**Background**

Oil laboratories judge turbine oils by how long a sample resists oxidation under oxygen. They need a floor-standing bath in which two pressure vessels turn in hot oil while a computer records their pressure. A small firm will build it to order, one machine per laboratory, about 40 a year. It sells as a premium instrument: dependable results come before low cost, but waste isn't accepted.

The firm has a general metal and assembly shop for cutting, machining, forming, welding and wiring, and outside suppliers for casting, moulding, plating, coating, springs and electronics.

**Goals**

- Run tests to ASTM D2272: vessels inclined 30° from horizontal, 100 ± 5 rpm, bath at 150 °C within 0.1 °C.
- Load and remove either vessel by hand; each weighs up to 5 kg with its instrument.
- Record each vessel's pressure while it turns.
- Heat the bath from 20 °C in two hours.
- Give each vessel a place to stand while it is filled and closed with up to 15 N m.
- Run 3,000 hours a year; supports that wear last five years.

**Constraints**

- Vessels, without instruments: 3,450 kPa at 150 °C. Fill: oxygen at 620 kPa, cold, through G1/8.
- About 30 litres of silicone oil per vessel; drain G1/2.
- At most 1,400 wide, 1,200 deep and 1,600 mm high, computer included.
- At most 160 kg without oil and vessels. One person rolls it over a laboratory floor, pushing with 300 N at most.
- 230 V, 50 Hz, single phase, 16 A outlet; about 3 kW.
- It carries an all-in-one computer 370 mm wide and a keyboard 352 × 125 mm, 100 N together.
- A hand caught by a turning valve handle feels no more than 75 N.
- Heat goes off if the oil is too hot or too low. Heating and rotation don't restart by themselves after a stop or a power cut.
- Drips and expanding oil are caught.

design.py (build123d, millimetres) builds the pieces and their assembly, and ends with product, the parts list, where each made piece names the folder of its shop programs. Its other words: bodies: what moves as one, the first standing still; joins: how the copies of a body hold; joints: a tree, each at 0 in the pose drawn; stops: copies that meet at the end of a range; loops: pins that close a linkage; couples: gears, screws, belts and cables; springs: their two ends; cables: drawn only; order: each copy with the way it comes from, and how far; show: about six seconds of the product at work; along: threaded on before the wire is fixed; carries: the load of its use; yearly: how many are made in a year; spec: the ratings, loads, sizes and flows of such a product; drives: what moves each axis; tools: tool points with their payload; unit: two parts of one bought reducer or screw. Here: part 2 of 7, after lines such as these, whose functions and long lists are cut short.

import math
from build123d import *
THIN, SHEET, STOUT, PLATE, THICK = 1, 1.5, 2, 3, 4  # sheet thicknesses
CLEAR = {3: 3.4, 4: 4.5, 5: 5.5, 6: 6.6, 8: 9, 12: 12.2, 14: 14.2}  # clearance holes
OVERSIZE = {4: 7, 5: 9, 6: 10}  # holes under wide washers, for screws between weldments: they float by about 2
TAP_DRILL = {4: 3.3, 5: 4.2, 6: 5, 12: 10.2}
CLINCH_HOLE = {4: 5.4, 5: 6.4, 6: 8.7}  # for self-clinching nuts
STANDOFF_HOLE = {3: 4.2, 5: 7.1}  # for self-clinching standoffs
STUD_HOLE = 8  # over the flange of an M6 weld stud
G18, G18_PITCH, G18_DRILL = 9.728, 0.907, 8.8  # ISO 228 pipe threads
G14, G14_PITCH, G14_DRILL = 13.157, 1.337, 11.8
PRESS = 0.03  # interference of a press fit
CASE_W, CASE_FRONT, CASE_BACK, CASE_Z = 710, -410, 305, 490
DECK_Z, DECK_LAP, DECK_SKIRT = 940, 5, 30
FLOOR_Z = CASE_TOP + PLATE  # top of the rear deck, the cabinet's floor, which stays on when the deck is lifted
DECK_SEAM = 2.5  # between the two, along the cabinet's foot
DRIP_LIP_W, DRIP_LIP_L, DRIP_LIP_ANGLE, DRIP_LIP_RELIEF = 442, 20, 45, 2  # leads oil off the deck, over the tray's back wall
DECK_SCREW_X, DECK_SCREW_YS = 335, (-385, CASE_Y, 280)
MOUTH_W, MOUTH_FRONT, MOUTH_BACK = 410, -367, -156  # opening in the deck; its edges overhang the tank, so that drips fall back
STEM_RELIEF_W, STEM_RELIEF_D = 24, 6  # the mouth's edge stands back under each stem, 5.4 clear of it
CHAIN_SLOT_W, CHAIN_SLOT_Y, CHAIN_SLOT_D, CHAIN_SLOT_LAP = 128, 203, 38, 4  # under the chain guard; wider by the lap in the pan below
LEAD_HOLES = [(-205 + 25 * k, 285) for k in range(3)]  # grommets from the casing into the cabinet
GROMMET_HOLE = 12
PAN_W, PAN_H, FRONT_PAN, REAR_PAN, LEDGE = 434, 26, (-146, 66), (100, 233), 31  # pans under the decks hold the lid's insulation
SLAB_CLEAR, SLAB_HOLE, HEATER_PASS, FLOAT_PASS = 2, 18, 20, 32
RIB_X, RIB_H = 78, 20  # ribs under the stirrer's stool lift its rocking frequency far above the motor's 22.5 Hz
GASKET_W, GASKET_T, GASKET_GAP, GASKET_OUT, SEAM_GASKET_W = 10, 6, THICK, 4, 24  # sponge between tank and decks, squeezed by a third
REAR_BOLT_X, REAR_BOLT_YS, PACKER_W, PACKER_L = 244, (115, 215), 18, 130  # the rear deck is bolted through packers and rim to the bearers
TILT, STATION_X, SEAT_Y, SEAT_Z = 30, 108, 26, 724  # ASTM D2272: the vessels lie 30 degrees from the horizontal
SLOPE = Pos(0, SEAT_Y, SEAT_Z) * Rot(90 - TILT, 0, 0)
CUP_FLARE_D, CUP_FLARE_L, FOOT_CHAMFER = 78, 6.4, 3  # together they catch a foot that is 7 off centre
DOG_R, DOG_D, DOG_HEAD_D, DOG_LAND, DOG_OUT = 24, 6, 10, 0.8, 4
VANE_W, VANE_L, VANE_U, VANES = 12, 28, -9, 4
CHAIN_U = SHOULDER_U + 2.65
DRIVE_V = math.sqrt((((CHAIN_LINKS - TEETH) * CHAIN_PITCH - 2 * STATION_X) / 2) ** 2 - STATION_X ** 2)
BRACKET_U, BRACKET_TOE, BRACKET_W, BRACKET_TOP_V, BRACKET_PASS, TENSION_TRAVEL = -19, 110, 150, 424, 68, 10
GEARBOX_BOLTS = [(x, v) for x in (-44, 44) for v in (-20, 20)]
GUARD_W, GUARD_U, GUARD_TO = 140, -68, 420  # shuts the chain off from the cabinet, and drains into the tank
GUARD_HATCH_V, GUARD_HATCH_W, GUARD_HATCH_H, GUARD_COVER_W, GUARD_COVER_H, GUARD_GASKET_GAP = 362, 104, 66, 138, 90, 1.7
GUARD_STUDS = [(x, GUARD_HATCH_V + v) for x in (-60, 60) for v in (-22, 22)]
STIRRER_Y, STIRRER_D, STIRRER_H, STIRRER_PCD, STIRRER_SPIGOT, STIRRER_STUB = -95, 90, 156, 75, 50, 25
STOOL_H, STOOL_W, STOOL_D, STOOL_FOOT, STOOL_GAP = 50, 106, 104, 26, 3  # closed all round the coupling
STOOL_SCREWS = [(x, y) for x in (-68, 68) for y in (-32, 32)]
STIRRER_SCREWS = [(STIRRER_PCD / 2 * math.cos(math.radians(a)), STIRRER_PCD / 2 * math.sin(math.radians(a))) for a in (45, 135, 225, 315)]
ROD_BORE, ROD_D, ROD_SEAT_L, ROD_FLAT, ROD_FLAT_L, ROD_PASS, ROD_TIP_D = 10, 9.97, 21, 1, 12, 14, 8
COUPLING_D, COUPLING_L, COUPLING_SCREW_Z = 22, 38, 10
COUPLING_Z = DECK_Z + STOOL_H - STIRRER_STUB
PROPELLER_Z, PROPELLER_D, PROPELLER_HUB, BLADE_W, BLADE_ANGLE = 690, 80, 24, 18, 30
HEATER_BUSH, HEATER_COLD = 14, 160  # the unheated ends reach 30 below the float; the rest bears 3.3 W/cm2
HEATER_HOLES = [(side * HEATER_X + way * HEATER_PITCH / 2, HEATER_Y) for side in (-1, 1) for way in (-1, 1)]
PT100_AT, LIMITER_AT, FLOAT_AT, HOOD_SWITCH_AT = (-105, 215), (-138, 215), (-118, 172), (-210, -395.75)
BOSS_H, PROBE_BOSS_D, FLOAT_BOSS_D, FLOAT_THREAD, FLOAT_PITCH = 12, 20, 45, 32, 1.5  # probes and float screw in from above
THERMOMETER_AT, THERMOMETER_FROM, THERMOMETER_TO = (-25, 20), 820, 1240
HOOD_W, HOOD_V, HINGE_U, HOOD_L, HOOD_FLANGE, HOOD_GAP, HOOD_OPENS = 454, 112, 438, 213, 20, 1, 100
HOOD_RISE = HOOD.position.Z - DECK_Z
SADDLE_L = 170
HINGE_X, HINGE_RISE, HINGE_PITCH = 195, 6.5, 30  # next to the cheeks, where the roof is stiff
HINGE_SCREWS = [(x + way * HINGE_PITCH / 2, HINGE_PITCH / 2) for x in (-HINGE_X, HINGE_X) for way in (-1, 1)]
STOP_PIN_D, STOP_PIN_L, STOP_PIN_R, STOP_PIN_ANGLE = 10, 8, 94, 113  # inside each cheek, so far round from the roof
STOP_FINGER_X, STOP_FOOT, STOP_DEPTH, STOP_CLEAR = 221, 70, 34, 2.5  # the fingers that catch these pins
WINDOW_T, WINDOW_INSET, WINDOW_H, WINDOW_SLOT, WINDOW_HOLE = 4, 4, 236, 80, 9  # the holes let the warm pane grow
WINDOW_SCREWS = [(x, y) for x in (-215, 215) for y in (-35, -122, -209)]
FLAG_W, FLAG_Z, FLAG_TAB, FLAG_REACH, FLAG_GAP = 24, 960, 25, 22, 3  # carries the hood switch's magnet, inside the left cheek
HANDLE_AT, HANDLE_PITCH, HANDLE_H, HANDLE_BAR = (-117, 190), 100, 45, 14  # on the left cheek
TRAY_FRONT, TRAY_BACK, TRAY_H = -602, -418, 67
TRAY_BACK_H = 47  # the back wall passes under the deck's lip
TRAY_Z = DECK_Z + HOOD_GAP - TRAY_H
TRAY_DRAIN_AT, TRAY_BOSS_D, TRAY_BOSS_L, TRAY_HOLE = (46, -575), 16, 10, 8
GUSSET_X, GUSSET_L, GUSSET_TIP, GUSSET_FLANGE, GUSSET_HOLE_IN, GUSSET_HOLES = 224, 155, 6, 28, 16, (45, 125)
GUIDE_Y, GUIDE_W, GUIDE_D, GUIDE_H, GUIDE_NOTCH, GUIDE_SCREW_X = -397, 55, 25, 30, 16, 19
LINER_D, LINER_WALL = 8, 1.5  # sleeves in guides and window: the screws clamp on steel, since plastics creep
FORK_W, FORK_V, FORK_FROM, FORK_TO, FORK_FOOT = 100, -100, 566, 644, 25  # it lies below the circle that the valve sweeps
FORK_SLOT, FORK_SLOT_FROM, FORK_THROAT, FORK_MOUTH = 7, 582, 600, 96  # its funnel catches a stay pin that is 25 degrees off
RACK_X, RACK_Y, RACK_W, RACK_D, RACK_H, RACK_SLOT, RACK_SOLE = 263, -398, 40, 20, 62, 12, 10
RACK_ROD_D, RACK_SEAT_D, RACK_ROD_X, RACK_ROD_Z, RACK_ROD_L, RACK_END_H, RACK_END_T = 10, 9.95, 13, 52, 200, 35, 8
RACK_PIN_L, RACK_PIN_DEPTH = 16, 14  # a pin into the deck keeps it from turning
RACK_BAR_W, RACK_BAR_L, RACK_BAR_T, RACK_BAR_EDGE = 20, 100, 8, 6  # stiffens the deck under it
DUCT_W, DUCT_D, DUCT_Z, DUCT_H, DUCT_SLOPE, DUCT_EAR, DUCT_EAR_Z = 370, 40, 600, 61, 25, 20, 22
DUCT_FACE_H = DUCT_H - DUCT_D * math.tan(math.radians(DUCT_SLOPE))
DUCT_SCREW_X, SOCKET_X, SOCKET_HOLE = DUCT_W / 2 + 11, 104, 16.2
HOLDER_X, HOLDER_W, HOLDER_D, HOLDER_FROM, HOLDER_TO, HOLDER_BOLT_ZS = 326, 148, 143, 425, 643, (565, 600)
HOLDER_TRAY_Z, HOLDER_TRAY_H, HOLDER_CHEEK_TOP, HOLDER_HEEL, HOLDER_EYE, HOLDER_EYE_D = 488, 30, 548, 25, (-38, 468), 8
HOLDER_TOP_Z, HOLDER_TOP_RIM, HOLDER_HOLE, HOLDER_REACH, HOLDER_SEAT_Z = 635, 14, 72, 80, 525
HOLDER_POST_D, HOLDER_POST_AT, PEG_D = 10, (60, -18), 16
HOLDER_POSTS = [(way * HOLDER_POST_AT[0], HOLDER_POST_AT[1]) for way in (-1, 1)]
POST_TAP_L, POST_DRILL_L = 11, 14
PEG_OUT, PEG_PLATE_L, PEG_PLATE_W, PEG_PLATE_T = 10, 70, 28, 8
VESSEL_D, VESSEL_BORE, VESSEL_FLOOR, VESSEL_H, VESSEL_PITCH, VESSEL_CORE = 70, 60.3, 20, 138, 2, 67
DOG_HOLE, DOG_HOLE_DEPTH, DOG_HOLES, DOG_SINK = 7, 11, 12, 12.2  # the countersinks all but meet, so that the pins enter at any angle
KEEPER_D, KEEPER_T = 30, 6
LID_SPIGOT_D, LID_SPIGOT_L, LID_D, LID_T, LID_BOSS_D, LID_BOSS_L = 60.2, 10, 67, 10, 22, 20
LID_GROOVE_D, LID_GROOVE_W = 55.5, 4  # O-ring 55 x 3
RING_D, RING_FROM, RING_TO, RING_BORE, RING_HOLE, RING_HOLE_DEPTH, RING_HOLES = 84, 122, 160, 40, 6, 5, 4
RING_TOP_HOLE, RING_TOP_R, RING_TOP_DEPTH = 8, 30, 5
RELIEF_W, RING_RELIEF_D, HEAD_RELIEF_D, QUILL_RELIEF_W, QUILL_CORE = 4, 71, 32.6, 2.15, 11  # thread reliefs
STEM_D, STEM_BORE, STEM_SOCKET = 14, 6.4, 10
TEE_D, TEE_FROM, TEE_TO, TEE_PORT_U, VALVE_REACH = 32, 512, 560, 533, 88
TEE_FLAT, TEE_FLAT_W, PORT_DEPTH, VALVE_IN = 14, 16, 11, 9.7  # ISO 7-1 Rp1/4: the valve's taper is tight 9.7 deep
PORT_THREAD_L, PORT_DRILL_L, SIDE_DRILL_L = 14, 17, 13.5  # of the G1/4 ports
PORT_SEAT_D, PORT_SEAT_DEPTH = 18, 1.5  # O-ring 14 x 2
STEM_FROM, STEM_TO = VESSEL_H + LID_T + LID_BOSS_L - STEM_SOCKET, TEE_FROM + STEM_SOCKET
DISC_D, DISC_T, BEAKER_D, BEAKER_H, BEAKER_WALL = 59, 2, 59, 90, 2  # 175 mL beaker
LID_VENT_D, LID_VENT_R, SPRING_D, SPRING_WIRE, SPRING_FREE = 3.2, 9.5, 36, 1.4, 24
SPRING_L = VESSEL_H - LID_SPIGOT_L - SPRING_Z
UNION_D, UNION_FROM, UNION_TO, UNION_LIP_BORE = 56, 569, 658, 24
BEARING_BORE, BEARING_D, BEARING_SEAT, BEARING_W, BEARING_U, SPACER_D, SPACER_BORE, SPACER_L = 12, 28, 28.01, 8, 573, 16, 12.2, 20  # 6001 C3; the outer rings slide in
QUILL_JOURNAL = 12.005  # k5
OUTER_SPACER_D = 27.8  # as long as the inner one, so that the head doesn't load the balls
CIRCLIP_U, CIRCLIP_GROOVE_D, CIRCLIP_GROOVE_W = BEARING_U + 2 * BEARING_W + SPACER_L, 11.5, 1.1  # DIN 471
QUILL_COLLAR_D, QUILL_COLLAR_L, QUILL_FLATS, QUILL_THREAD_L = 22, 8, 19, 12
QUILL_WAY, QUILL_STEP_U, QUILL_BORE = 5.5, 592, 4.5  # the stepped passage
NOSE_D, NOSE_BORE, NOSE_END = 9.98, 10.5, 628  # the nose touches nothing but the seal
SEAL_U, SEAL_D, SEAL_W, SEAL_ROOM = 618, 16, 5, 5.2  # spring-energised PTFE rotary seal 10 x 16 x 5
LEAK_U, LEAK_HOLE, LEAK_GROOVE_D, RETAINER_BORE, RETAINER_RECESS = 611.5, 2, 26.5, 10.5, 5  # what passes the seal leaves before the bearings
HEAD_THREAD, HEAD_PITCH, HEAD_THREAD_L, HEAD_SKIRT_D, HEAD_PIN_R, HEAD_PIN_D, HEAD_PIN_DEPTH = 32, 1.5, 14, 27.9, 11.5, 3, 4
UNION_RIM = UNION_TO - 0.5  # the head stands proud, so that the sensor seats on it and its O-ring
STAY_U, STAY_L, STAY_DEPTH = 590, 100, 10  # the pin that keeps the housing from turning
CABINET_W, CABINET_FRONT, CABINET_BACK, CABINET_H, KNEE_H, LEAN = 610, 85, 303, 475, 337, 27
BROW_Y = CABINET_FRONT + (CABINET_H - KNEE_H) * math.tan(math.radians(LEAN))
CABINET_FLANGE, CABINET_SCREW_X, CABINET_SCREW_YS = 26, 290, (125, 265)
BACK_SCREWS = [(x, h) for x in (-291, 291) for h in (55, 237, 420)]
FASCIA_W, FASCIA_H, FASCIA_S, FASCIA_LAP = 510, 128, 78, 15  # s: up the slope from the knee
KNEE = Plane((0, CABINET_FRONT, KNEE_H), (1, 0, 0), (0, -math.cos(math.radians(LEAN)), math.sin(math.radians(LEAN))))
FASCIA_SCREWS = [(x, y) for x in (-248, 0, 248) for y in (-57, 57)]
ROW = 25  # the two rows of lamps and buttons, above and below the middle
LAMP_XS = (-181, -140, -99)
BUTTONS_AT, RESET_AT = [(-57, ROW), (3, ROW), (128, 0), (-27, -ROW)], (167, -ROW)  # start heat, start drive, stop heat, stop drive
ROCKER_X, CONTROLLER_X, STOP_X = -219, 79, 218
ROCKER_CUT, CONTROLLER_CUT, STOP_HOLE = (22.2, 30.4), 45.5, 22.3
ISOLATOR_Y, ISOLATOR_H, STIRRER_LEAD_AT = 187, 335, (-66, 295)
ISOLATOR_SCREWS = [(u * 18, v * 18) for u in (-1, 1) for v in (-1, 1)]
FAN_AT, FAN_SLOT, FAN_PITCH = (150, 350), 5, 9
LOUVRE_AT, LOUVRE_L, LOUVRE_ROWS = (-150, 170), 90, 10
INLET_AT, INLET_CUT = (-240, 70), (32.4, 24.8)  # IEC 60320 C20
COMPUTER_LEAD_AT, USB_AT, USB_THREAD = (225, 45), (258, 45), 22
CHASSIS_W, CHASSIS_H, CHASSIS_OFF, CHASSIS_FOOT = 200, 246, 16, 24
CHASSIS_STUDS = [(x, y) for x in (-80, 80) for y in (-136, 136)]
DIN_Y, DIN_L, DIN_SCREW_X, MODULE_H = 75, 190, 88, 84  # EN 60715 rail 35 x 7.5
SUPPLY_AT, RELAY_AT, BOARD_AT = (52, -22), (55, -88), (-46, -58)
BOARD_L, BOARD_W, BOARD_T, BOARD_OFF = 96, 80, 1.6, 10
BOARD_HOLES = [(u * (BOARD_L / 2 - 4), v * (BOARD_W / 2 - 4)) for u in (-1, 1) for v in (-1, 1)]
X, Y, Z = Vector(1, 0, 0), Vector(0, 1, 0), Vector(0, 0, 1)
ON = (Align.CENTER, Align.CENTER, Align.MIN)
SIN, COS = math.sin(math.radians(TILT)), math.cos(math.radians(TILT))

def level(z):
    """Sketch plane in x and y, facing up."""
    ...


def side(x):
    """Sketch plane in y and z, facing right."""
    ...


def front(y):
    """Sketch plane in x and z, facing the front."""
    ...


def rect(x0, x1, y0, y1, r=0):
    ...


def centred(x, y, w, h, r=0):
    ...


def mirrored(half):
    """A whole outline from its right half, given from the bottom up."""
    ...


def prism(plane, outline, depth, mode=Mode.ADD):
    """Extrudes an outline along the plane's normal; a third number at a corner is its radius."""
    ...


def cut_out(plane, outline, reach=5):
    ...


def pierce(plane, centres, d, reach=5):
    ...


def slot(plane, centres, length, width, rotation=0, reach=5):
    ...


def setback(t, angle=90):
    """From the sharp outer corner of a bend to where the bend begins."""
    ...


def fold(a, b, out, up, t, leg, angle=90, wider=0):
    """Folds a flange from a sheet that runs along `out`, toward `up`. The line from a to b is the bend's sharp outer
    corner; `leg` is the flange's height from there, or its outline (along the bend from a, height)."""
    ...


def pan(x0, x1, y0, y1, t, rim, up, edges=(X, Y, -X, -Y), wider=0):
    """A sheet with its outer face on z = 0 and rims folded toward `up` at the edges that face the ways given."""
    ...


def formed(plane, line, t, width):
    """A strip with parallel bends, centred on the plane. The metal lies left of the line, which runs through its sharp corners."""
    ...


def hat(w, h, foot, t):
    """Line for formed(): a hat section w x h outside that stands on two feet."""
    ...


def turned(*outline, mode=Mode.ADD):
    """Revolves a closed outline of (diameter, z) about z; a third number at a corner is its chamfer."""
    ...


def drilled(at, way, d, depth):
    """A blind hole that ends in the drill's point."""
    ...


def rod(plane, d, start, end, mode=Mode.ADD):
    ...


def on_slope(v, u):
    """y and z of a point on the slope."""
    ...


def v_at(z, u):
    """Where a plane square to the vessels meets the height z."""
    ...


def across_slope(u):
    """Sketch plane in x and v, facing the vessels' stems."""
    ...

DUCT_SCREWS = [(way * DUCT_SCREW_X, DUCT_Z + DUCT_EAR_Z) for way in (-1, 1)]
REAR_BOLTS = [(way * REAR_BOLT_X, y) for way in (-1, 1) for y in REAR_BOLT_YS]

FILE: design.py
def make_vane():
    with BuildPart() as vane:
        prism(front(PLATE / 2), [(0, 0), (VANE_W, 0, 3), (VANE_W, VANE_L, 3), (0, VANE_L)], PLATE)
    return vane.part


# ================================================================ Gearmotor mounting
GEARBOX_SPOTS = [(x, DRIVE_V + v) for x, v in GEARBOX_BOLTS]
SPEED_U = CHAIN_U + 12.5  # the plane of the sprockets' set screws


def make_motor_bracket():
    """Welded to the rear deck; its web is the chain guard's front wall."""
    heel, face = on_slope(v_at(FLOOR_Z, BRACKET_U), BRACKET_U), across_slope(BRACKET_U)
    with BuildPart() as bracket:
        formed(Plane.YZ, [(BRACKET_TOE, FLOOR_Z), heel, on_slope(BRACKET_TOP_V, BRACKET_U)], THICK, BRACKET_W)
        slot(face, GEARBOX_SPOTS, CLEAR[6] + TENSION_TRAVEL, CLEAR[6], 90)  # these set the chain's tension
        slot(face, [(0, DRIVE_V)], BRACKET_PASS + TENSION_TRAVEL, BRACKET_PASS, 90)  # the sprocket goes through
    return bracket.part


def make_chain_guard():
    """Its back lies on z = 0; y is v. It is seal welded to the bracket and round the slot in the rear deck."""
    w, h, back = GUARD_W / 2, BRACKET_U - GUARD_U, setback(SHEET)
    foot, top = v_at(FLOOR_Z, GUARD_U), GUARD_TO - back
    low, high = [v_at(FLOOR_Z, GUARD_U + rise) - foot for rise in (back, h)]
    with BuildPart() as guard:
        prism(Plane.XY, rect(-w, w, foot, GUARD_TO), SHEET)
        for way in (-1, 1):
            fold((way * w, foot, 0), (way * w, top, 0), way * X, Z, SHEET, [(low, back), (top - foot + 1, back), (top - foot + 1, h), (high, h)])
        fold((back - w, GUARD_TO, 0), (w - back, GUARD_TO, 0), Y, Z, SHEET, h, wider=1)
        cut_out(Plane.XY, centred(0, GUARD_HATCH_V, GUARD_HATCH_W, GUARD_HATCH_H, 8))
        pierce(side(-w), [(DRIVE_V, SPEED_U - GUARD_U)], CLEAR[12])
    return guard.part


def guard_plate(t):
    prism(Plane.XY, centred(0, GUARD_HATCH_V, GUARD_COVER_W, GUARD_COVER_H, 8), -t)


def make_guard_gasket():
    with BuildPart() as gasket:
        guard_plate(STOUT)
        cut_out(Plane.XY, centred(0, GUARD_HATCH_V, GUARD_HATCH_W, GUARD_HATCH_H, 8))
        pierce(Plane.XY, GUARD_STUDS, STUD_HOLE)
    return gasket.part


def make_guard_cover():
    """Comes off to lay the chain over its sprocket and to set its tension."""
    with BuildPart() as cover:
        guard_plate(STOUT)
        pierce(Plane.XY, GUARD_STUDS, CLEAR[6])
    return cover.part


# ================================================================ Decks and stirrer
DECK_SCREWS = [(way * DECK_SCREW_X, y) for way in (-1, 1) for y in DECK_SCREW_YS]
CABINET_SCREWS = [(way * CABINET_SCREW_X, y) for way in (-1, 1) for y in CABINET_SCREW_YS]
STOOL_FEET = [(x, STIRRER_Y + y) for x, y in STOOL_SCREWS]
GUIDE_SCREWS = [(x + way * GUIDE_SCREW_X, GUIDE_Y) for x in (-STATION_X, STATION_X) for way in (-1, 1)]
PAN_SLOT = centred(0, CHAIN_SLOT_Y, CHAIN_SLOT_W + 2 * CHAIN_SLOT_LAP, CHAIN_SLOT_D + 2 * CHAIN_SLOT_LAP, 5)


def make_deck():
    """It reaches round the cabinet, and lifts off with the stirrer to open the tank."""
    w, near, rear, gap = CASE_W / 2 + DECK_LAP, CASE_FRONT - DECK_LAP, CASE_BACK + DECK_LAP, CABINET_W / 2 + DECK_SEAM
    lip, flat = DRIP_LIP_W / 2, near + setback(SHEET)
    edge = flat - setback(SHEET, DRIP_LIP_ANGLE)
    with BuildPart() as deck:
        pan(-w, w, near, rear, SHEET, DECK_SKIRT, -Z, wider=1)
        cut_out(Plane.XY, rect(-lip - DRIP_LIP_RELIEF, lip + DRIP_LIP_RELIEF, near - 1, flat), DECK_SKIRT)
        fold((-lip, edge, 0), (lip, edge, 0), -Y, -Z, SHEET, DRIP_LIP_L, DRIP_LIP_ANGLE)
        cut_out(Plane.XY, rect(-gap, gap, CABINET_FRONT - DECK_SEAM, rear + 1), DECK_SKIRT)
        cut_out(Plane.XY, rect(-MOUTH_W / 2, MOUTH_W / 2, MOUTH_FRONT, MOUTH_BACK, 8))
        for x in (-STATION_X, STATION_X):
            cut_out(Plane.XY, centred(x, MOUTH_FRONT, STEM_RELIEF_W, 2 * STEM_RELIEF_D, 3))
        pierce(Plane.XY, DECK_SCREWS, OVERSIZE[5])
        pierce(Plane.XY, [(RACK_X, RACK_Y)], CLEAR[5])
        pierce(Plane.XY, STOOL_FEET, CLINCH_HOLE[5])
        pierce(Plane.XY, GUIDE_SCREWS, CLINCH_HOLE[4])
        pierce(Plane.XY, [(RACK_X - RACK_ROD_X, RACK_Y)], DOG_D + 0.3)
        pierce(Plane.XY, [(0, STIRRER_Y)], ROD_PASS)
        pierce(Plane.XY, [HOOD_SWITCH_AT], CLEAR[12])
        pierce(Plane.XY, [THERMOMETER_AT], GROMMET_HOLE)
    return deck.part


def make_rear_deck():
    """Carries cabinet, gearmotor, heaters and probes"""
    with BuildPart() as deck:
        pan(-CABINET_W / 2, CABINET_W / 2, CABINET_FRONT, CASE_BACK + DECK_LAP, PLATE, FLOOR_Z - DECK_Z + DECK_SKIRT, -Z, edges=(Y,))
        cut_out(Plane.XY, centred(0, CHAIN_SLOT_Y, CHAIN_SLOT_W, CHAIN_SLOT_D, 5))
        pierce(Plane.XY, REAR_BOLTS, OVERSIZE[6])
        pierce(Plane.XY, CABINET_SCREWS, CLINCH_HOLE[5])
        pierce(Plane.XY, HEATER_HOLES, CLEAR[HEATER_BUSH])
        pierce(Plane.XY, [PT100_AT, LIMITER_AT], CLEAR[12])
        pierce(Plane.XY, [FLOAT_AT], FLOAT_PASS)
        pierce(Plane.XY, LEAD_HOLES, GROMMET_HOLE)
    return deck.part


def make_deck_packer():
    """Leaves the gasket its room"""
    pitch = REAR_BOLT_YS[1] - REAR_BOLT_YS[0]
    with BuildPart() as packer:
        prism(Plane.XY, centred(0, 0, PACKER_W, PACKER_L, 2), GASKET_GAP)
        pierce(Plane.XY, [(0, -pitch / 2), (0, pitch / 2)], OVERSIZE[6])
    return packer.part


def make_deck_rib():
    half = (FRONT_PAN[1] - FRONT_PAN[0]) / 2 - SLAB_CLEAR
    with BuildPart() as rib:
        prism(side(-SHEET / 2), rect(-half, half, -RIB_H, 0), SHEET)
    return rib.part


def make_front_pan():
    """Tacked under the deck"""
    with BuildPart() as lid:
        pan(-PAN_W / 2, PAN_W / 2, *FRONT_PAN, THIN, PAN_H, Z, wider=0.5)
        pierce(Plane.XY, [(0, STIRRER_Y), THERMOMETER_AT], ROD_PASS)
    return lid.part


def rear_passages(reach):
    cut_out(Plane.XY, PAN_SLOT, reach)
    pierce(Plane.XY, HEATER_HOLES, HEATER_PASS, reach)
    pierce(Plane.XY, [PT100_AT, LIMITER_AT], CLEAR[12], reach)
    pierce(Plane.XY, [FLOAT_AT], FLOAT_PASS, reach)


def make_rear_pan():
    """Tacked under the rear deck; its ledge carries the gasket under the seam between the decks"""
    w, near, ledge = PAN_W / 2 - setback(THIN), REAR_PAN[0], PAN_H - GASKET_GAP
    with BuildPart() as lid:
        pan(-PAN_W / 2, PAN_W / 2, *REAR_PAN, THIN, PAN_H, Z)
        cut_out(front(near), rect(-w, w, ledge, PAN_H), THIN)
        fold((-w, near + THIN, ledge), (w, near + THIN, ledge), Z, -Y, THIN, LEDGE)
        rear_passages(THIN)
    return lid.part


def tapped_boss(d, thread):
    """Welded on"""
    with BuildPart() as boss:
        turned((thread, 0), (d, 0), (d, BOSS_H, 0.5), (thread, BOSS_H))
    return boss.part


def make_probe_boss():
    """Tapped M12 x 1."""
    return tapped_boss(PROBE_BOSS_D, 12)


def make_float_boss():
    """Tapped M32 x 1.5; the float passes through it."""
    return tapped_boss(FLOAT_BOSS_D, FLOAT_THREAD)


def make_stirrer_stool():
    """Its flaps keep fingers and rags off the coupling; the shaft's set screw goes in through the rear one."""
    back = setback(PLATE)
    w, d = STOOL_W / 2 - back, STOOL_D / 2
    with BuildPart() as stool:
        formed(Plane.XZ, hat(STOOL_W, STOOL_H, STOOL_FOOT, PLATE), PLATE, STOOL_D - 2 * back)
        for way in (-1, 1):
            fold((-w, way * d, STOOL_H), (w, way * d, STOOL_H), way * Y, -Z, PLATE, STOOL_H - STOOL_GAP, wider=PLATE)
        pierce(front(d), [(0, COUPLING_Z - COUPLING_SCREW_Z - DECK_Z)], CLEAR[6])
        pierce(level(STOOL_H), [(0, 0)], STIRRER_SPIGOT + 0.3)
        pierce(level(STOOL_H), STIRRER_SCREWS, CLEAR[5], PLATE)
        pierce(Plane.XY, STOOL_SCREWS, CLEAR[5])
    return stool.part


def make_coupling():
    h = COUPLING_L / 2
    with BuildPart() as coupling:
        turned((ROD_BORE, -h, 0.5), (COUPLING_D, -h, 0.5), (COUPLING_D, h, 0.5), (ROD_BORE, h, 0.5))
        pierce(front(COUPLING_D / 2), [(0, -COUPLING_SCREW_Z), (0, COUPLING_SCREW_Z)], 5, COUPLING_D / 2)
    return coupling.part


def make_stirrer_shaft():
    """Hangs from z = 0; the set screw bears on a flat whose upper shoulder keeps the shaft from dropping."""
    foot = PROPELLER_Z - COUPLING_Z
    with BuildPart() as shaft:
        turned((0, foot - 2 * STOUT), (ROD_TIP_D, foot - 2 * STOUT, 0.5), (ROD_TIP_D, foot), (ROD_BORE, foot), (ROD_BORE, -ROD_SEAT_L),
               (ROD_D, -ROD_SEAT_L), (ROD_D, 0, 0.5), (0, 0))
        cut_out(front(ROD_BORE / 2), centred(0, -COUPLING_SCREW_Z, 2 * ROD_D, ROD_FLAT_L), ROD_FLAT)
    return shaft.part


def make_propeller():
    """Each arm has its trailing edge turned down as a blade."""
    r, arm, root = PROPELLER_D / 2, 6, PROPELLER_HUB / 2 + 2
    with BuildPart() as propeller:
        rod(Plane.XY, PROPELLER_HUB, -STOUT, 0)
        for angle in (0, 120, 240):
            way, trail = X.rotate(Axis.Z, angle), Y.rotate(Axis.Z, angle)
            prism(Plane((0, 0, 0), way, Z), rect(0, r - 2, -arm, arm), -STOUT)
            edge = trail * (arm + setback(STOUT, BLADE_ANGLE))
            fold(way * root + edge, way * (r - 2) + edge, trail, -Z, STOUT, BLADE_W, BLADE_ANGLE)
        pierce(Plane.XY, [(0, 0)], ROD_TIP_D + 0.2)
    return propeller.part


NOTCH_V = (GUIDE_NOTCH - STEM_D) / 2 - 0.2
NOTCH = Plane((0, 0, on_slope(NOTCH_V, (SEAT_Y - GUIDE_Y + NOTCH_V * SIN) / COS)[1] - DECK_Z), X, (0, -COS, SIN))


def make_stem_guide():
    """The stem turns in the notch, dry, under 22 N."""
    with BuildPart() as guide:
        prism(Plane.XY, centred(0, 0, GUIDE_W, GUIDE_D), GUIDE_H)
        rod(NOTCH, GUIDE_NOTCH, -GUIDE_D, GUIDE_D, Mode.SUBTRACT)
        prism(NOTCH.offset(-GUIDE_D), rect(-GUIDE_NOTCH / 2, GUIDE_NOTCH / 2, 0, GUIDE_H), 2 * GUIDE_D, Mode.SUBTRACT)
        pierce(Plane.XY, [(-GUIDE_SCREW_X, 0), (GUIDE_SCREW_X, 0)], LINER_D + 0.1, GUIDE_H)
    return guide.part


def make_guide_sleeve():
    return sleeve(GUIDE_H, LINER_D, LINER_WALL)


def make_rack_block():
    with BuildPart() as block:
        prism(Plane.XY, centred(0, 0, RACK_W, RACK_D), RACK_H)
        cut_out(Plane.XZ, rect(-RACK_SLOT / 2, RACK_SLOT / 2, RACK_SOLE, RACK_H), RACK_D)
        pierce(Plane.XY, [(0, 0)], CLEAR[5], RACK_SOLE)
        pierce(Plane.XZ, [(-RACK_ROD_X, RACK_ROD_Z), (RACK_ROD_X, RACK_ROD_Z)], RACK_ROD_D, RACK_D)
        pierce(level(RACK_H), [(-RACK_ROD_X, 0), (RACK_ROD_X, 0)], 4, RACK_H - RACK_ROD_Z)  # tapped for the rods' screws
        drilled((-RACK_ROD_X, 0, 0), Z, DOG_D - PRESS, RACK_PIN_DEPTH + 0.5)
    return block.part


def make_rack_bar():
    """Welded under the deck, and tapped M5 for the rack's screw."""
    edge = RACK_BAR_EDGE
    with BuildPart() as bar:
        prism(Plane.XY, rect(-edge, RACK_BAR_W - edge, -edge, RACK_BAR_L - edge, 2), RACK_BAR_T)
        pierce(Plane.XY, [(0, 0)], 5, RACK_BAR_T)
    return bar.part


def make_rack_rod():
    d, shoulder = RACK_SEAT_D, RACK_ROD_L - RACK_END_T
    with BuildPart() as bar:
        turned((0, 0), (d, 0, 0.5), (d, RACK_D), (RACK_ROD_D, RACK_D), (RACK_ROD_D, shoulder), (d, shoulder), (d, RACK_ROD_L, 0.5), (0, RACK_ROD_L))
    return bar.part


def make_rack_end():
    with BuildPart() as end:
        prism(Plane.XY, centred(0, 0, RACK_W, RACK_END_H, 3), RACK_END_T)
        pierce(Plane.XY, [(-RACK_ROD_X, 0), (RACK_ROD_X, 0)], RACK_ROD_D, RACK_END_T)
    return end.part


# ================================================================ Hood and tray: polished stainless steel
def plumb(y, z, gap):
    """The point of a cheek straight below (y, z) of the hood, `gap` above the deck."""
    drop = HOOD_RISE + y * COS + z * SIN - gap
    return y - drop * COS, z - drop * SIN


HANDLE_SCREWS = [(HANDLE_AT[0] + way * HANDLE_PITCH / 2, HANDLE_AT[1]) for way in (-1, 1)]


def make_hood():
    w, back = HOOD_W / 2, setback(SHEET)
    heel, toe = plumb(-back, HOOD_GAP, HOOD_GAP), HOOD_L - back
    depth = (HOOD_RISE - HOOD_GAP + toe * SIN) / COS  # of the cheek at its front
    cheek = [(0, back), (heel[1] - HOOD_GAP, -heel[0]), (toe - HOOD_GAP, depth), (toe - HOOD_GAP, back)]
    with BuildPart() as hood:
        prism(Plane.XZ, rect(-w, w, HOOD_GAP, toe), SHEET)
        fold((HOOD_FLANGE + 2 - w, 0, HOOD_L), (w - HOOD_FLANGE - 2, 0, HOOD_L), Z, -Y, SHEET, HOOD_FLANGE - 6)
        for way in (-1, 1):
            fold((way * w, 0, HOOD_GAP), (way * w, 0, toe), way * X, -Y, SHEET, cheek)
            fold((way * w, -2 * back, HOOD_L), (way * w, -depth, HOOD_L), Z, -way * X, SHEET, HOOD_FLANGE)
        pierce(level(HOOD_L), WINDOW_SCREWS, CLINCH_HOLE[4], SHEET)
        pierce(Plane.XZ, HINGE_SCREWS, CLINCH_HOLE[5])
        pierce(side(-w), HANDLE_SCREWS, CLEAR[5])
    return hood.part


def make_saddle():
    """The fixed rear part of the hood, welded to the deck."""
    w, back, lean = HOOD_W / 2, setback(SHEET), 90 - TILT
    tail = setback(SHEET, lean) - SADDLE_L
    corners = [(-back, -HOOD_GAP), plumb(-back, -HOOD_GAP, 0), plumb(-back, tail, 0), (-back, tail)]
    with BuildPart() as saddle:
        prism(Plane.XZ, rect(-w, w, tail, -HOOD_GAP), SHEET)
        fold((back - w, 0, -SADDLE_L), (w - back, 0, -SADDLE_L), -Z, -Y, SHEET, HOOD_RISE - SADDLE_L * SIN, lean)
        for way in (-1, 1):
            fold((way * w, 0, tail), (way * w, 0, -HOOD_GAP), way * X, -Y, SHEET, [(z - tail, -y) for y, z in corners])
        pierce(Plane.XZ, [(x, -z) for x, z in HINGE_SCREWS], CLINCH_HOLE[5])
    return saddle.part


def make_window():
    """Its slots are open below, so that the hood lifts off the transducers."""
    w = HOOD_W / 2 - WINDOW_INSET
    with BuildPart() as window:
        prism(Plane.XY, rect(-w, w, -WINDOW_H, -WINDOW_INSET, 3), WINDOW_T)
        slot(Plane.XY, [(x, -WINDOW_H) for x in (-STATION_X, STATION_X)], 2 * (WINDOW_H - HOOD_V) + WINDOW_SLOT, WINDOW_SLOT, 90)
        pierce(Plane.XY, WINDOW_SCREWS, WINDOW_HOLE)
    return window.part


def make_window_sleeve():
    return sleeve(WINDOW_T, LINER_D, LINER_WALL)


HINGE_AXIS = Pos(0, HINGE_RISE, 0)


def stop_pin_at(opened):
    """y and z of the stop pins when the hood is opened so far."""
    angle = math.radians(opened - STOP_PIN_ANGLE)
    return HINGE_RISE + STOP_PIN_R * math.sin(angle), STOP_PIN_R * math.cos(angle)


def make_stop_pin():
    with BuildPart() as pin:
        rod(Plane.XY, STOP_PIN_D, 0, STOP_PIN_L)
    return pin.part


def make_hood_stop():
    """Welded under the saddle's roof, it reaches into the hood; the pin swings round it and meets its nose."""
    y, z = stop_pin_at(HOOD_OPENS)
    r, roof, top = STOP_PIN_D / 2, -SHEET, -2 * SHEET
    throat = z - r - STOP_CLEAR
    outline = [(roof, -STOP_FOOT), (roof, -2 * SHEET), (top, -SHEET), (top, z + r), (y + r, z + r), (y + r, throat, 1), (y - r, throat - 3, 3),
               (roof - STOP_DEPTH, 0, 20), (y, -STOP_FOOT, 3)]
    with BuildPart() as stop:
        prism(side(-THICK / 2), outline, THICK)
    return stop.part


def make_switch_flag():
    with BuildPart() as flag:
        formed(Plane.XZ, [(0, FLAG_TAB), (0, 0), (FLAG_REACH, 0)], PLATE, FLAG_W)
        pierce(Plane.XY, [(HOOD_SWITCH_AT[0] + HOOD_W / 2 - SHEET, 0)], CLEAR[4])
    return flag.part


def make_drip_tray():
    w = HOOD_W / 2
    with BuildPart() as tray:
        pan(-w, w, TRAY_FRONT, TRAY_BACK, SHEET, TRAY_H, Z, wider=1.3)  # the corners are welded up
        cut_out(front(TRAY_BACK), rect(SHEET - w, w - SHEET, TRAY_BACK_H, TRAY_H), SHEET)
        pierce(Plane.XY, [TRAY_DRAIN_AT], TRAY_HOLE)
    return tray.part


def make_tray_boss():
    """Tapped G1/8 for the drain cock, which is sealed with PTFE tape."""
    with BuildPart() as boss:
        turned((G18, -TRAY_BOSS_L), (TRAY_BOSS_D, -TRAY_BOSS_L, 0.5), (TRAY_BOSS_D, 0), (G18, 0))
    return boss.part


def make_gusset():
    """Alike on both flanges, so that it serves left and right: one is screwed to the casing, the other plug welded to the tray."""
    back = setback(SHEET)
    with BuildPart() as gusset:
        prism(Plane.XY, [(back, back), (GUSSET_L, back), (GUSSET_L, GUSSET_TIP), (GUSSET_TIP, GUSSET_L), (back, GUSSET_L)], SHEET)
        fold((4 * back, 0, 0), (GUSSET_L, 0, 0), -Y, Z, SHEET, GUSSET_FLANGE)
        fold((0, 4 * back, 0), (0, GUSSET_L, 0), -X, Z, SHEET, GUSSET_FLANGE)
        for flange in (Plane.XZ, Plane.YZ):
            pierce(flange, [(along, GUSSET_HOLE_IN) for along in GUSSET_HOLES], OVERSIZE[5])
    return gusset.part


def make_transducer_fork():
    """The stay pin slides into its slot as the vessel is let down, and can't leave it while the vessel is in its cup."""
    under, floor = FORK_V - PLATE, TRAY_Z + SHEET
    knee, half = on_slope(under, FORK_FROM), FORK_SLOT / 2
    face = Plane(SLOPE * Pos(0, FORK_V, 0) * Rot(90, 0, 0))  # x and u
    with BuildPart() as fork:
        formed(Plane.YZ, [on_slope(under, FORK_TO), knee, (knee[0], floor), (knee[0] + FORK_FOOT, floor)], PLATE, FORK_W)
        cut_out(face, mirrored([(half, FORK_SLOT_FROM, 2), (half, FORK_THROAT, 10), (FORK_MOUTH / 2, FORK_TO)]))
    return fork.part


# ================================================================ Cable duct and vessel holders
DUCT_TOP = Plane((0, -DUCT_D / 2, (DUCT_H + DUCT_FACE_H) / 2), X, (0, -math.sin(math.radians(DUCT_SLOPE)), math.cos(math.radians(DUCT_SLOPE))))


def make_duct():
    """Lies against the casing at y = 0."""
    w, back = DUCT_W / 2, setback(SHEET)
    low, high = back + 0.5, DUCT_FACE_H - back
    rise = (DUCT_D - 2 * back) * math.tan(math.radians(DUCT_SLOPE))
    with BuildPart() as duct:
        formed(Plane.YZ, [(-1, DUCT_H - math.tan(math.radians(DUCT_SLOPE))), (-DUCT_D, DUCT_FACE_H), (-DUCT_D, 0), (-0.5, 0)], SHEET, DUCT_W - 2 * back)
        for way in (-1, 1):
            flap = [(0, back), (high - low, back), (high - low + rise, DUCT_D - back), (0, DUCT_D - back)]
            fold((way * w, -DUCT_D, low), (way * w, -DUCT_D, high), way * X, Y, SHEET, flap)
            fold((way * (w - SHEET), 0, low), (way * (w - SHEET), 0, high + rise), Y, way * X, SHEET, DUCT_EAR + SHEET)
        pierce(Plane.XZ, [(x, DUCT_EAR_Z) for x, _ in DUCT_SCREWS], CLEAR[4])
        pierce(DUCT_TOP, [(-SOCKET_X, 0), (SOCKET_X, 0)], SOCKET_HOLE, SHEET)
    return duct.part


def make_holder_back():
    """Lies against the corner post at y = 0."""
    w = HOLDER_W / 2
    with BuildPart() as back:
        prism(Plane.XZ, mirrored([(w, HOLDER_FROM), (w, HOLDER_TO, 3)]), PLATE)
        pierce(Plane.XZ, [(0, z) for z in HOLDER_BOLT_ZS], CLEAR[6])
    return back.part


def make_holder_cheek():
    outline = [(-PLATE, HOLDER_FROM), (-PLATE, HOLDER_CHEEK_TOP), (-HOLDER_D, HOLDER_TRAY_Z + HOLDER_TRAY_H), (-HOLDER_D, HOLDER_TRAY_Z), (-HOLDER_HEEL, HOLDER_FROM)]
    with BuildPart() as cheek:
        prism(side(-SHEET / 2), outline, SHEET)
        pierce(Plane.YZ, [HOLDER_EYE], HOLDER_EYE_D)
    return cheek.part


def make_holder_tray():
    w = HOLDER_W / 2 - SHEET
    with BuildPart() as tray:
        pan(-w, w, -HOLDER_D, -PLATE - 0.5, SHEET, HOLDER_TRAY_H, Z, wider=0.5)  # the corners are welded up
    return tray.part


def make_holder_top():
    with BuildPart() as top:
        pan(-HOLDER_W / 2, HOLDER_W / 2, -HOLDER_D, -PLATE, SHEET, HOLDER_TOP_RIM, -Z, edges=(X, -X, -Y))
        pierce(Plane.XY, [(0, -HOLDER_REACH)], HOLDER_HOLE)
        pierce(Plane.XY, HOLDER_POSTS, CLEAR[5])
    return top.part


HOLDER_POST_L = HOLDER_TOP_Z - HOLDER_TRAY_Z - 2 * SHEET


def make_holder_post():
    """Welded into the tray, and tapped M5 for the top's screw."""
    with BuildPart() as post:
        rod(Plane.XY, HOLDER_POST_D, 0, HOLDER_POST_L)
        drilled((0, 0, HOLDER_POST_L), -Z, TAP_DRILL[5], POST_DRILL_L)
        rod(level(HOLDER_POST_L), 5, -POST_TAP_L, 0, Mode.SUBTRACT)
    return post.part


def make_peg_plate():
    """Ties the two pegs together, so that the spanner doesn't bend the tray."""
    with BuildPart() as plate:
        prism(Plane.XY, centred(0, 0, PEG_PLATE_L, PEG_PLATE_W, 5), PEG_PLATE_T)
    return plate.part


def make_holder_peg():
    """Two of them carry the vessel and hold it against the spanner while its ring is tightened."""
    seat = HOLDER_SEAT_Z - HOLDER_TRAY_Z - SHEET - PEG_PLATE_T
    with BuildPart() as peg:
        turned((0, 0), (PEG_D, 0), (PEG_D, seat, 0.5), (DOG_D, seat), (DOG_D, seat + PEG_OUT, 1), (0, seat + PEG_OUT))
    return peg.part


# ================================================================ Pressure vessel; z from its foot
LID_Z = VESSEL_H + LID_T  # the ring bears here
LID_GROOVE_Z = VESSEL_H - LID_SPIGOT_L / 2
RING_HOLE_Z, RING_WAYS = (LID_Z + RING_TO - 1) / 2, [X.rotate(Axis.Z, 360 * k / RING_HOLES) for k in range(RING_HOLES)]
DOG_PLACES = [X.rotate(Axis.Z, 360 * k / DOG_HOLES) * DOG_R for k in range(DOG_HOLES)]

def make_vessel_body():
    """Threaded M70 x 2 at its mouth; any two opposite holes in its foot take the holder's pegs, and their countersinks the drive pins."""
    relief = RING_FROM - 1
    with BuildPart() as body:
        turned((0, KEEPER_T), (KEEPER_D, KEEPER_T), (KEEPER_D, 0, 0.5), (VESSEL_D, 0, FOOT_CHAMFER), (VESSEL_D, relief - RELIEF_W), (VESSEL_CORE, relief - RELIEF_W),
               (VESSEL_CORE, relief), (VESSEL_D, relief), (VESSEL_D, VESSEL_H, 1.2), (VESSEL_BORE, VESSEL_H, 1), (VESSEL_BORE, VESSEL_FLOOR), (0, VESSEL_FLOOR))
        for place in DOG_PLACES:
            drilled(place, Z, DOG_HOLE, DOG_HOLE_DEPTH)
        with Locations(*DOG_PLACES):
            Cone(DOG_SINK / 2, 0, DOG_SINK / 2, align=ON, mode=Mode.SUBTRACT)
    return body.part


def make_keeper():
    """Ferritic, for the carriage's magnet to pull on; knurled, since the vessel grows more in the heat."""
    d = KEEPER_D + 2 * PRESS
    with BuildPart() as keeper:
        turned((0, 0), (d, 0), (d, KEEPER_T, 0.8), (0, KEEPER_T))
    return keeper.part


def make_vessel_lid():
    foot, top = VESSEL_H - LID_SPIGOT_L, LID_Z + LID_BOSS_L
    low, high, socket = LID_GROOVE_Z - LID_GROOVE_W / 2, LID_GROOVE_Z + LID_GROOVE_W / 2, STEM_D + 0.1
    with BuildPart() as lid:
        turned((STEM_BORE, foot), (LID_SPIGOT_D, foot, 0.8), (LID_SPIGOT_D, low), (LID_GROOVE_D, low), (LID_GROOVE_D, high), (LID_SPIGOT_D, high),
               (LID_SPIGOT_D, VESSEL_H), (LID_D, VESSEL_H), (LID_D, LID_Z, 0.5), (LID_BOSS_D, LID_Z), (LID_BOSS_D, top), (socket, top, 0.5),
               (socket, STEM_FROM), (STEM_BORE, STEM_FROM))
    return lid.part


def make_closure_ring():
    """Threaded M70 x 2; its holes take a pin spanner. Chromium-plated steel, which doesn't gall on the stainless body."""
    relief = LID_Z - RELIEF_W
    with BuildPart() as ring:
        turned((VESSEL_D, RING_FROM), (RING_D, RING_FROM, 1), (RING_D, RING_TO, 2), (RING_BORE, RING_TO, 1), (RING_BORE, LID_Z), (RING_RELIEF_D, LID_Z),
               (RING_RELIEF_D, relief), (VESSEL_D, relief))
        for way in RING_WAYS:
            drilled(way * RING_D / 2 + Z * RING_HOLE_Z, -way, RING_HOLE, RING_HOLE_DEPTH)
        for way in (-1, 1):
            drilled((way * RING_TOP_R, 0, RING_TO), -Z, RING_TOP_HOLE, RING_TOP_DEPTH)
    return ring.part


def make_stem():
    with BuildPart() as stem:
        rod(Plane.XY, STEM_D, STEM_FROM, STEM_TO)
        rod(Plane.XY, STEM_BORE, STEM_FROM, STEM_TO, Mode.SUBTRACT)
    return stem.part


def port(top, way):
    """Outline for turned(): a G1/4 port with the seat for its O-ring, down to a passage of diameter `way`."""
    seat, thread, drill = top - PORT_SEAT_DEPTH, top - PORT_THREAD_L, top - PORT_DRILL_L
    return [(PORT_SEAT_D, top), (PORT_SEAT_D, seat), (G14, seat), (G14, thread), (G14_DRILL, thread), (G14_DRILL, drill), (way, drill)]


def make_valve_tee():
    """G1/4 on top for the transducer, with an O-ring; at the side for the needle valve, whose taper thread is sealed with PTFE tape."""
    socket = STEM_D + 0.1
    with BuildPart() as tee:
        turned((socket, TEE_FROM, 0.5), (TEE_D, TEE_FROM, 4), (TEE_D, TEE_TO, 1), *port(TEE_TO, STEM_BORE), (STEM_BORE, STEM_TO), (socket, STEM_TO))
        prism(side(TEE_FLAT), centred(0, TEE_PORT_U, TEE_D, TEE_FLAT_W), TEE_D, Mode.SUBTRACT)
        rod(side(TEE_FLAT).shift_origin((TEE_FLAT, 0, TEE_PORT_U)), G14, -PORT_DEPTH, 0, Mode.SUBTRACT)
        drilled((TEE_FLAT, 0, TEE_PORT_U), -X, G14_DRILL, SIDE_DRILL_L)
    return tee.part


def make_wear_disc():
    with BuildPart() as disc:
        rod(Plane.XY, DISC_D, 0, DISC_T)
    return disc.part


def make_beaker_cover():
    with BuildPart() as cover:
        rod(Plane.XY, DISC_D, 0, DISC_T)
        with PolarLocations(LID_VENT_R, 4):
            Hole(LID_VENT_D / 2)
    return cover.part


def make_beaker_spring():
    with BuildPart() as spring:
        rod(Plane.XY, SPRING_D, 0, SPRING_L)
        rod(Plane.XY, SPRING_D - 2 * SPRING_WIRE, 0, SPRING_L, Mode.SUBTRACT)
    return spring.part


# ================================================================ Rotary transducer; z from the vessel's foot
def make_quill():
    """Screwed into the tee, it turns with the vessel and leads the oxygen up to the sensor. Its nose is ground and hard chromed for the seal."""
    foot, collar, relief, core, journal = TEE_TO - QUILL_THREAD_L, TEE_TO + QUILL_COLLAR_L, TEE_TO - QUILL_RELIEF_W, QUILL_CORE, QUILL_JOURNAL
    groove, groove_w, top = CIRCLIP_GROOVE_D, CIRCLIP_GROOVE_W, CIRCLIP_U + 3
    with BuildPart() as quill:
        turned((QUILL_WAY, foot), (G14, foot, 1), (G14, relief), (core, relief), (core, TEE_TO), (QUILL_COLLAR_D, TEE_TO), (QUILL_COLLAR_D, collar),
               (SPACER_D, collar), (SPACER_D, BEARING_U), (journal, BEARING_U), (journal, CIRCLIP_U), (groove, CIRCLIP_U), (groove, CIRCLIP_U + groove_w),
               (journal, CIRCLIP_U + groove_w), (journal, top, 0.5), (NOSE_D, top), (NOSE_D, NOSE_END, 1), (QUILL_BORE, NOSE_END),
               (QUILL_BORE, QUILL_STEP_U), (QUILL_WAY, QUILL_STEP_U))
        for way in (-1, 1):  # spanner flats
            prism(level(TEE_TO), rect(way * QUILL_FLATS / 2, way * QUILL_COLLAR_D, -QUILL_COLLAR_D, QUILL_COLLAR_D), QUILL_COLLAR_L, Mode.SUBTRACT)
    return quill.part


def make_bearing_spacer():
    with BuildPart() as spacer:
        turned((SPACER_BORE, 0), (SPACER_D, 0), (SPACER_D, SPACER_L), (SPACER_BORE, SPACER_L))
    return spacer.part


def make_outer_spacer():
    with BuildPart() as spacer:
        turned((UNION_LIP_BORE, 0), (OUTER_SPACER_D, 0), (OUTER_SPACER_D, SPACER_L), (UNION_LIP_BORE, SPACER_L))
    return spacer.part


def make_transducer_housing():
    """Threaded M32 x 1.5 at the top for the head."""
    thread = UNION_TO - HEAD_THREAD_L - 1
    relief, wide = thread - RELIEF_W, HEAD_RELIEF_D
    with BuildPart() as housing:
        turned((UNION_LIP_BORE, UNION_FROM), (UNION_D, UNION_FROM, 3), (UNION_D, UNION_RIM, 4), (HEAD_THREAD, UNION_RIM), (HEAD_THREAD, thread), (wide, thread),
               (wide, relief), (BEARING_SEAT, relief, 0.5), (BEARING_SEAT, BEARING_U), (UNION_LIP_BORE, BEARING_U))
        drilled((0, -UNION_D / 2, STAY_U), Y, DOG_D - PRESS, STAY_DEPTH + 0.5)
        pierce(front(-UNION_D / 2), [(0, LEAK_U)], LEAK_HOLE, UNION_D / 2)
    return housing.part


def make_seal_retainer():
    """Backs the rotary seal, passes the head's clamping on to the outer rings, and vents the room between seal and bearings."""
    low, high, recess = LEAK_U - LEAK_HOLE / 2, LEAK_U + LEAK_HOLE / 2, CIRCLIP_U + RETAINER_RECESS
    with BuildPart() as ring:
        turned((UNION_LIP_BORE, CIRCLIP_U), (HEAD_SKIRT_D, CIRCLIP_U, 0.3), (HEAD_SKIRT_D, low), (LEAK_GROOVE_D, low), (LEAK_GROOVE_D, high), (HEAD_SKIRT_D, high),
               (HEAD_SKIRT_D, SEAL_U), (RETAINER_BORE, SEAL_U), (RETAINER_BORE, recess, 0.5), (UNION_LIP_BORE, recess))
        pierce(front(-HEAD_SKIRT_D / 2), [(0, LEAK_U)], LEAK_HOLE - 0.5, HEAD_SKIRT_D / 2)
    return ring.part


def make_transducer_head():
    """Holds the rotary seal and takes the sensor's G1/4 thread; its two holes take a pin spanner."""
    seat, bore = SEAL_U + SEAL_ROOM, NOSE_END + 2
    with BuildPart() as head:
        turned((SEAL_D, SEAL_U, 0.5), (HEAD_SKIRT_D, SEAL_U, 0.5), (HEAD_SKIRT_D, UNION_TO - HEAD_THREAD_L), (HEAD_THREAD, UNION_TO - HEAD_THREAD_L, 1),
               (HEAD_THREAD, UNION_TO, 1), *port(UNION_TO, QUILL_BORE), (QUILL_BORE, bore), (NOSE_BORE, bore), (NOSE_BORE, seat), (SEAL_D, seat))
        for x in (-HEAD_PIN_R, HEAD_PIN_R):
            drilled((x, 0, UNION_TO), -Z, HEAD_PIN_D, HEAD_PIN_DEPTH)
    return head.part


# ================================================================ Cabinet; z from the rear deck
CABINET_LINE = [(CABINET_BACK, CABINET_H), (BROW_Y, CABINET_H), (CABINET_FRONT, KNEE_H), (CABINET_FRONT, 0)]


def make_cabinet_shell():
    with BuildPart() as shell:
        formed(Plane.YZ, [(CABINET_BACK, CABINET_H - CABINET_FLANGE)] + CABINET_LINE, SHEET, CABINET_W - 2 * SHEET)
        cut_out(KNEE, centred(0, FASCIA_S, FASCIA_W - 2 * FASCIA_LAP, FASCIA_H - 2 * FASCIA_LAP, 4))
        pierce(KNEE, [(x, FASCIA_S + y) for x, y in FASCIA_SCREWS], CLINCH_HOLE[4])
        pierce(front(CABINET_FRONT), [STIRRER_LEAD_AT], CLEAR[12])
    return shell.part


def cabinet_side(way):
    back, near, top = setback(SHEET), CABINET_FRONT + 2 * SHEET, CABINET_H - CABINET_FLANGE - 1
    rear = CABINET_BACK - back
    outline = [(rear, CABINET_H), (*CABINET_LINE[1], back), (*CABINET_LINE[2], back), (CABINET_FRONT, back), (rear, back)]
    with BuildPart() as wall:
        prism(Plane.YZ, outline, -way * SHEET)
        fold((0, near, 0), (0, rear - back, 0), -Z, -way * X, SHEET, CABINET_FLANGE)
        fold((0, CABINET_BACK, 2 * back), (0, CABINET_BACK, top), Y, -way * X, SHEET, CABINET_FLANGE)
        pierce(Plane.XY, [(way * (CABINET_SCREW_X - CABINET_W / 2), y) for y in CABINET_SCREW_YS], OVERSIZE[5])
        pierce(front(CABINET_BACK), [(x - way * CABINET_W / 2, h) for x, h in BACK_SCREWS if x * way > 0], CLINCH_HOLE[4])
        if way > 0:  # for the isolator
            pierce(Plane.YZ, [(ISOLATOR_Y, ISOLATOR_H)], ROTARY_CAM_SWITCH_CENTRE)
            pierce(Plane.YZ, [(ISOLATOR_Y + u, ISOLATOR_H + v) for u, v in ISOLATOR_SCREWS], CLEAR[4])
    return wall.part


def make_cabinet_left():
    return cabinet_side(-1)


def make_cabinet_right():
    return cabinet_side(1)


FAN_SCREWS = [(FAN_AT[0] + u * 52.5, FAN_AT[1] + v * 52.5) for u in (-1, 1) for v in (-1, 1)]


def make_cabinet_back():
    """The fan blows in and the air leaves by the louvres"""
    w = CABINET_W / 2 - 3
    with BuildPart() as back:
        prism(Plane.XZ, rect(-w, w, 3, CABINET_H - 3, 4), -SHEET)
        pierce(Plane.XZ, BACK_SCREWS, OVERSIZE[4])
        pierce(Plane.XZ, FAN_SCREWS, CLEAR[4])
        pierce(Plane.XZ, [COMPUTER_LEAD_AT], CLEAR[12])
        pierce(Plane.XZ, [USB_AT], USB_THREAD + 0.3)
        cut_out(Plane.XZ, centred(*INLET_AT, *INLET_CUT))
        for k in range(-5, 6):
            slot(Plane.XZ, [(FAN_AT[0], FAN_AT[1] + k * FAN_PITCH)], round(2 * math.sqrt(55 ** 2 - (k * FAN_PITCH) ** 2)), FAN_SLOT)
        slot(Plane.XZ, [(LOUVRE_AT[0] + way * 50, LOUVRE_AT[1] + k * FAN_PITCH) for way in (-1, 1) for k in range(LOUVRE_ROWS)], LOUVRE_L, FAN_SLOT)
    return back.part


GREEN_LAMPS, RED_LAMPS = [(x, ROW) for x in LAMP_XS], [(x, -ROW) for x in LAMP_XS]


def make_fascia():
    with BuildPart() as fascia:
        prism(Plane.XY, centred(0, 0, FASCIA_W, FASCIA_H, 3), -STOUT)
        pierce(Plane.XY, FASCIA_SCREWS, CLEAR[4])
        pierce(Plane.XY, GREEN_LAMPS + RED_LAMPS + BUTTONS_AT + [RESET_AT], CLEAR[12])
        pierce(Plane.XY, [(STOP_X, 0)], STOP_HOLE)
        cut_out(Plane.XY, centred(ROCKER_X, 0, *ROCKER_CUT))
        cut_out(Plane.XY, centred(CONTROLLER_X, 0, CONTROLLER_CUT, CONTROLLER_CUT))
    return fascia.part


DIN_SCREWS = [(-DIN_SCREW_X, DIN_Y), (DIN_SCREW_X, DIN_Y)]
RELAY_SCREWS = [(RELAY_AT[0] + way * 23.8, RELAY_AT[1]) for way in (-1, 1)]
SUPPLY_SCREWS = [(SUPPLY_AT[0] + way * 27.5, SUPPLY_AT[1]) for way in (-1, 1)]
BOARD_SCREWS = [(BOARD_AT[0] + x, BOARD_AT[1] + y) for x, y in BOARD_HOLES]


def make_chassis():
    """Carries the switchgear, and cools the solid state relay"""
    with BuildPart() as chassis:
        formed(Plane.YZ, hat(CHASSIS_H, CHASSIS_OFF, CHASSIS_FOOT, STOUT), STOUT, CHASSIS_W)
        pierce(Plane.XY, CHASSIS_STUDS, STUD_HOLE)
        pierce(level(CHASSIS_OFF), DIN_SCREWS + RELAY_SCREWS, CLINCH_HOLE[4])
        pierce(level(CHASSIS_OFF), SUPPLY_SCREWS, CLEAR[3])
        pierce(level(CHASSIS_OFF), BOARD_SCREWS, STANDOFF_HOLE[3])
    return chassis.part


def make_logger_board():
    with BuildPart() as board:
        prism(Plane.XY, centred(0, 0, BOARD_L, BOARD_W), BOARD_T)
        pierce(Plane.XY, BOARD_HOLES, 3.2)
    return board.part
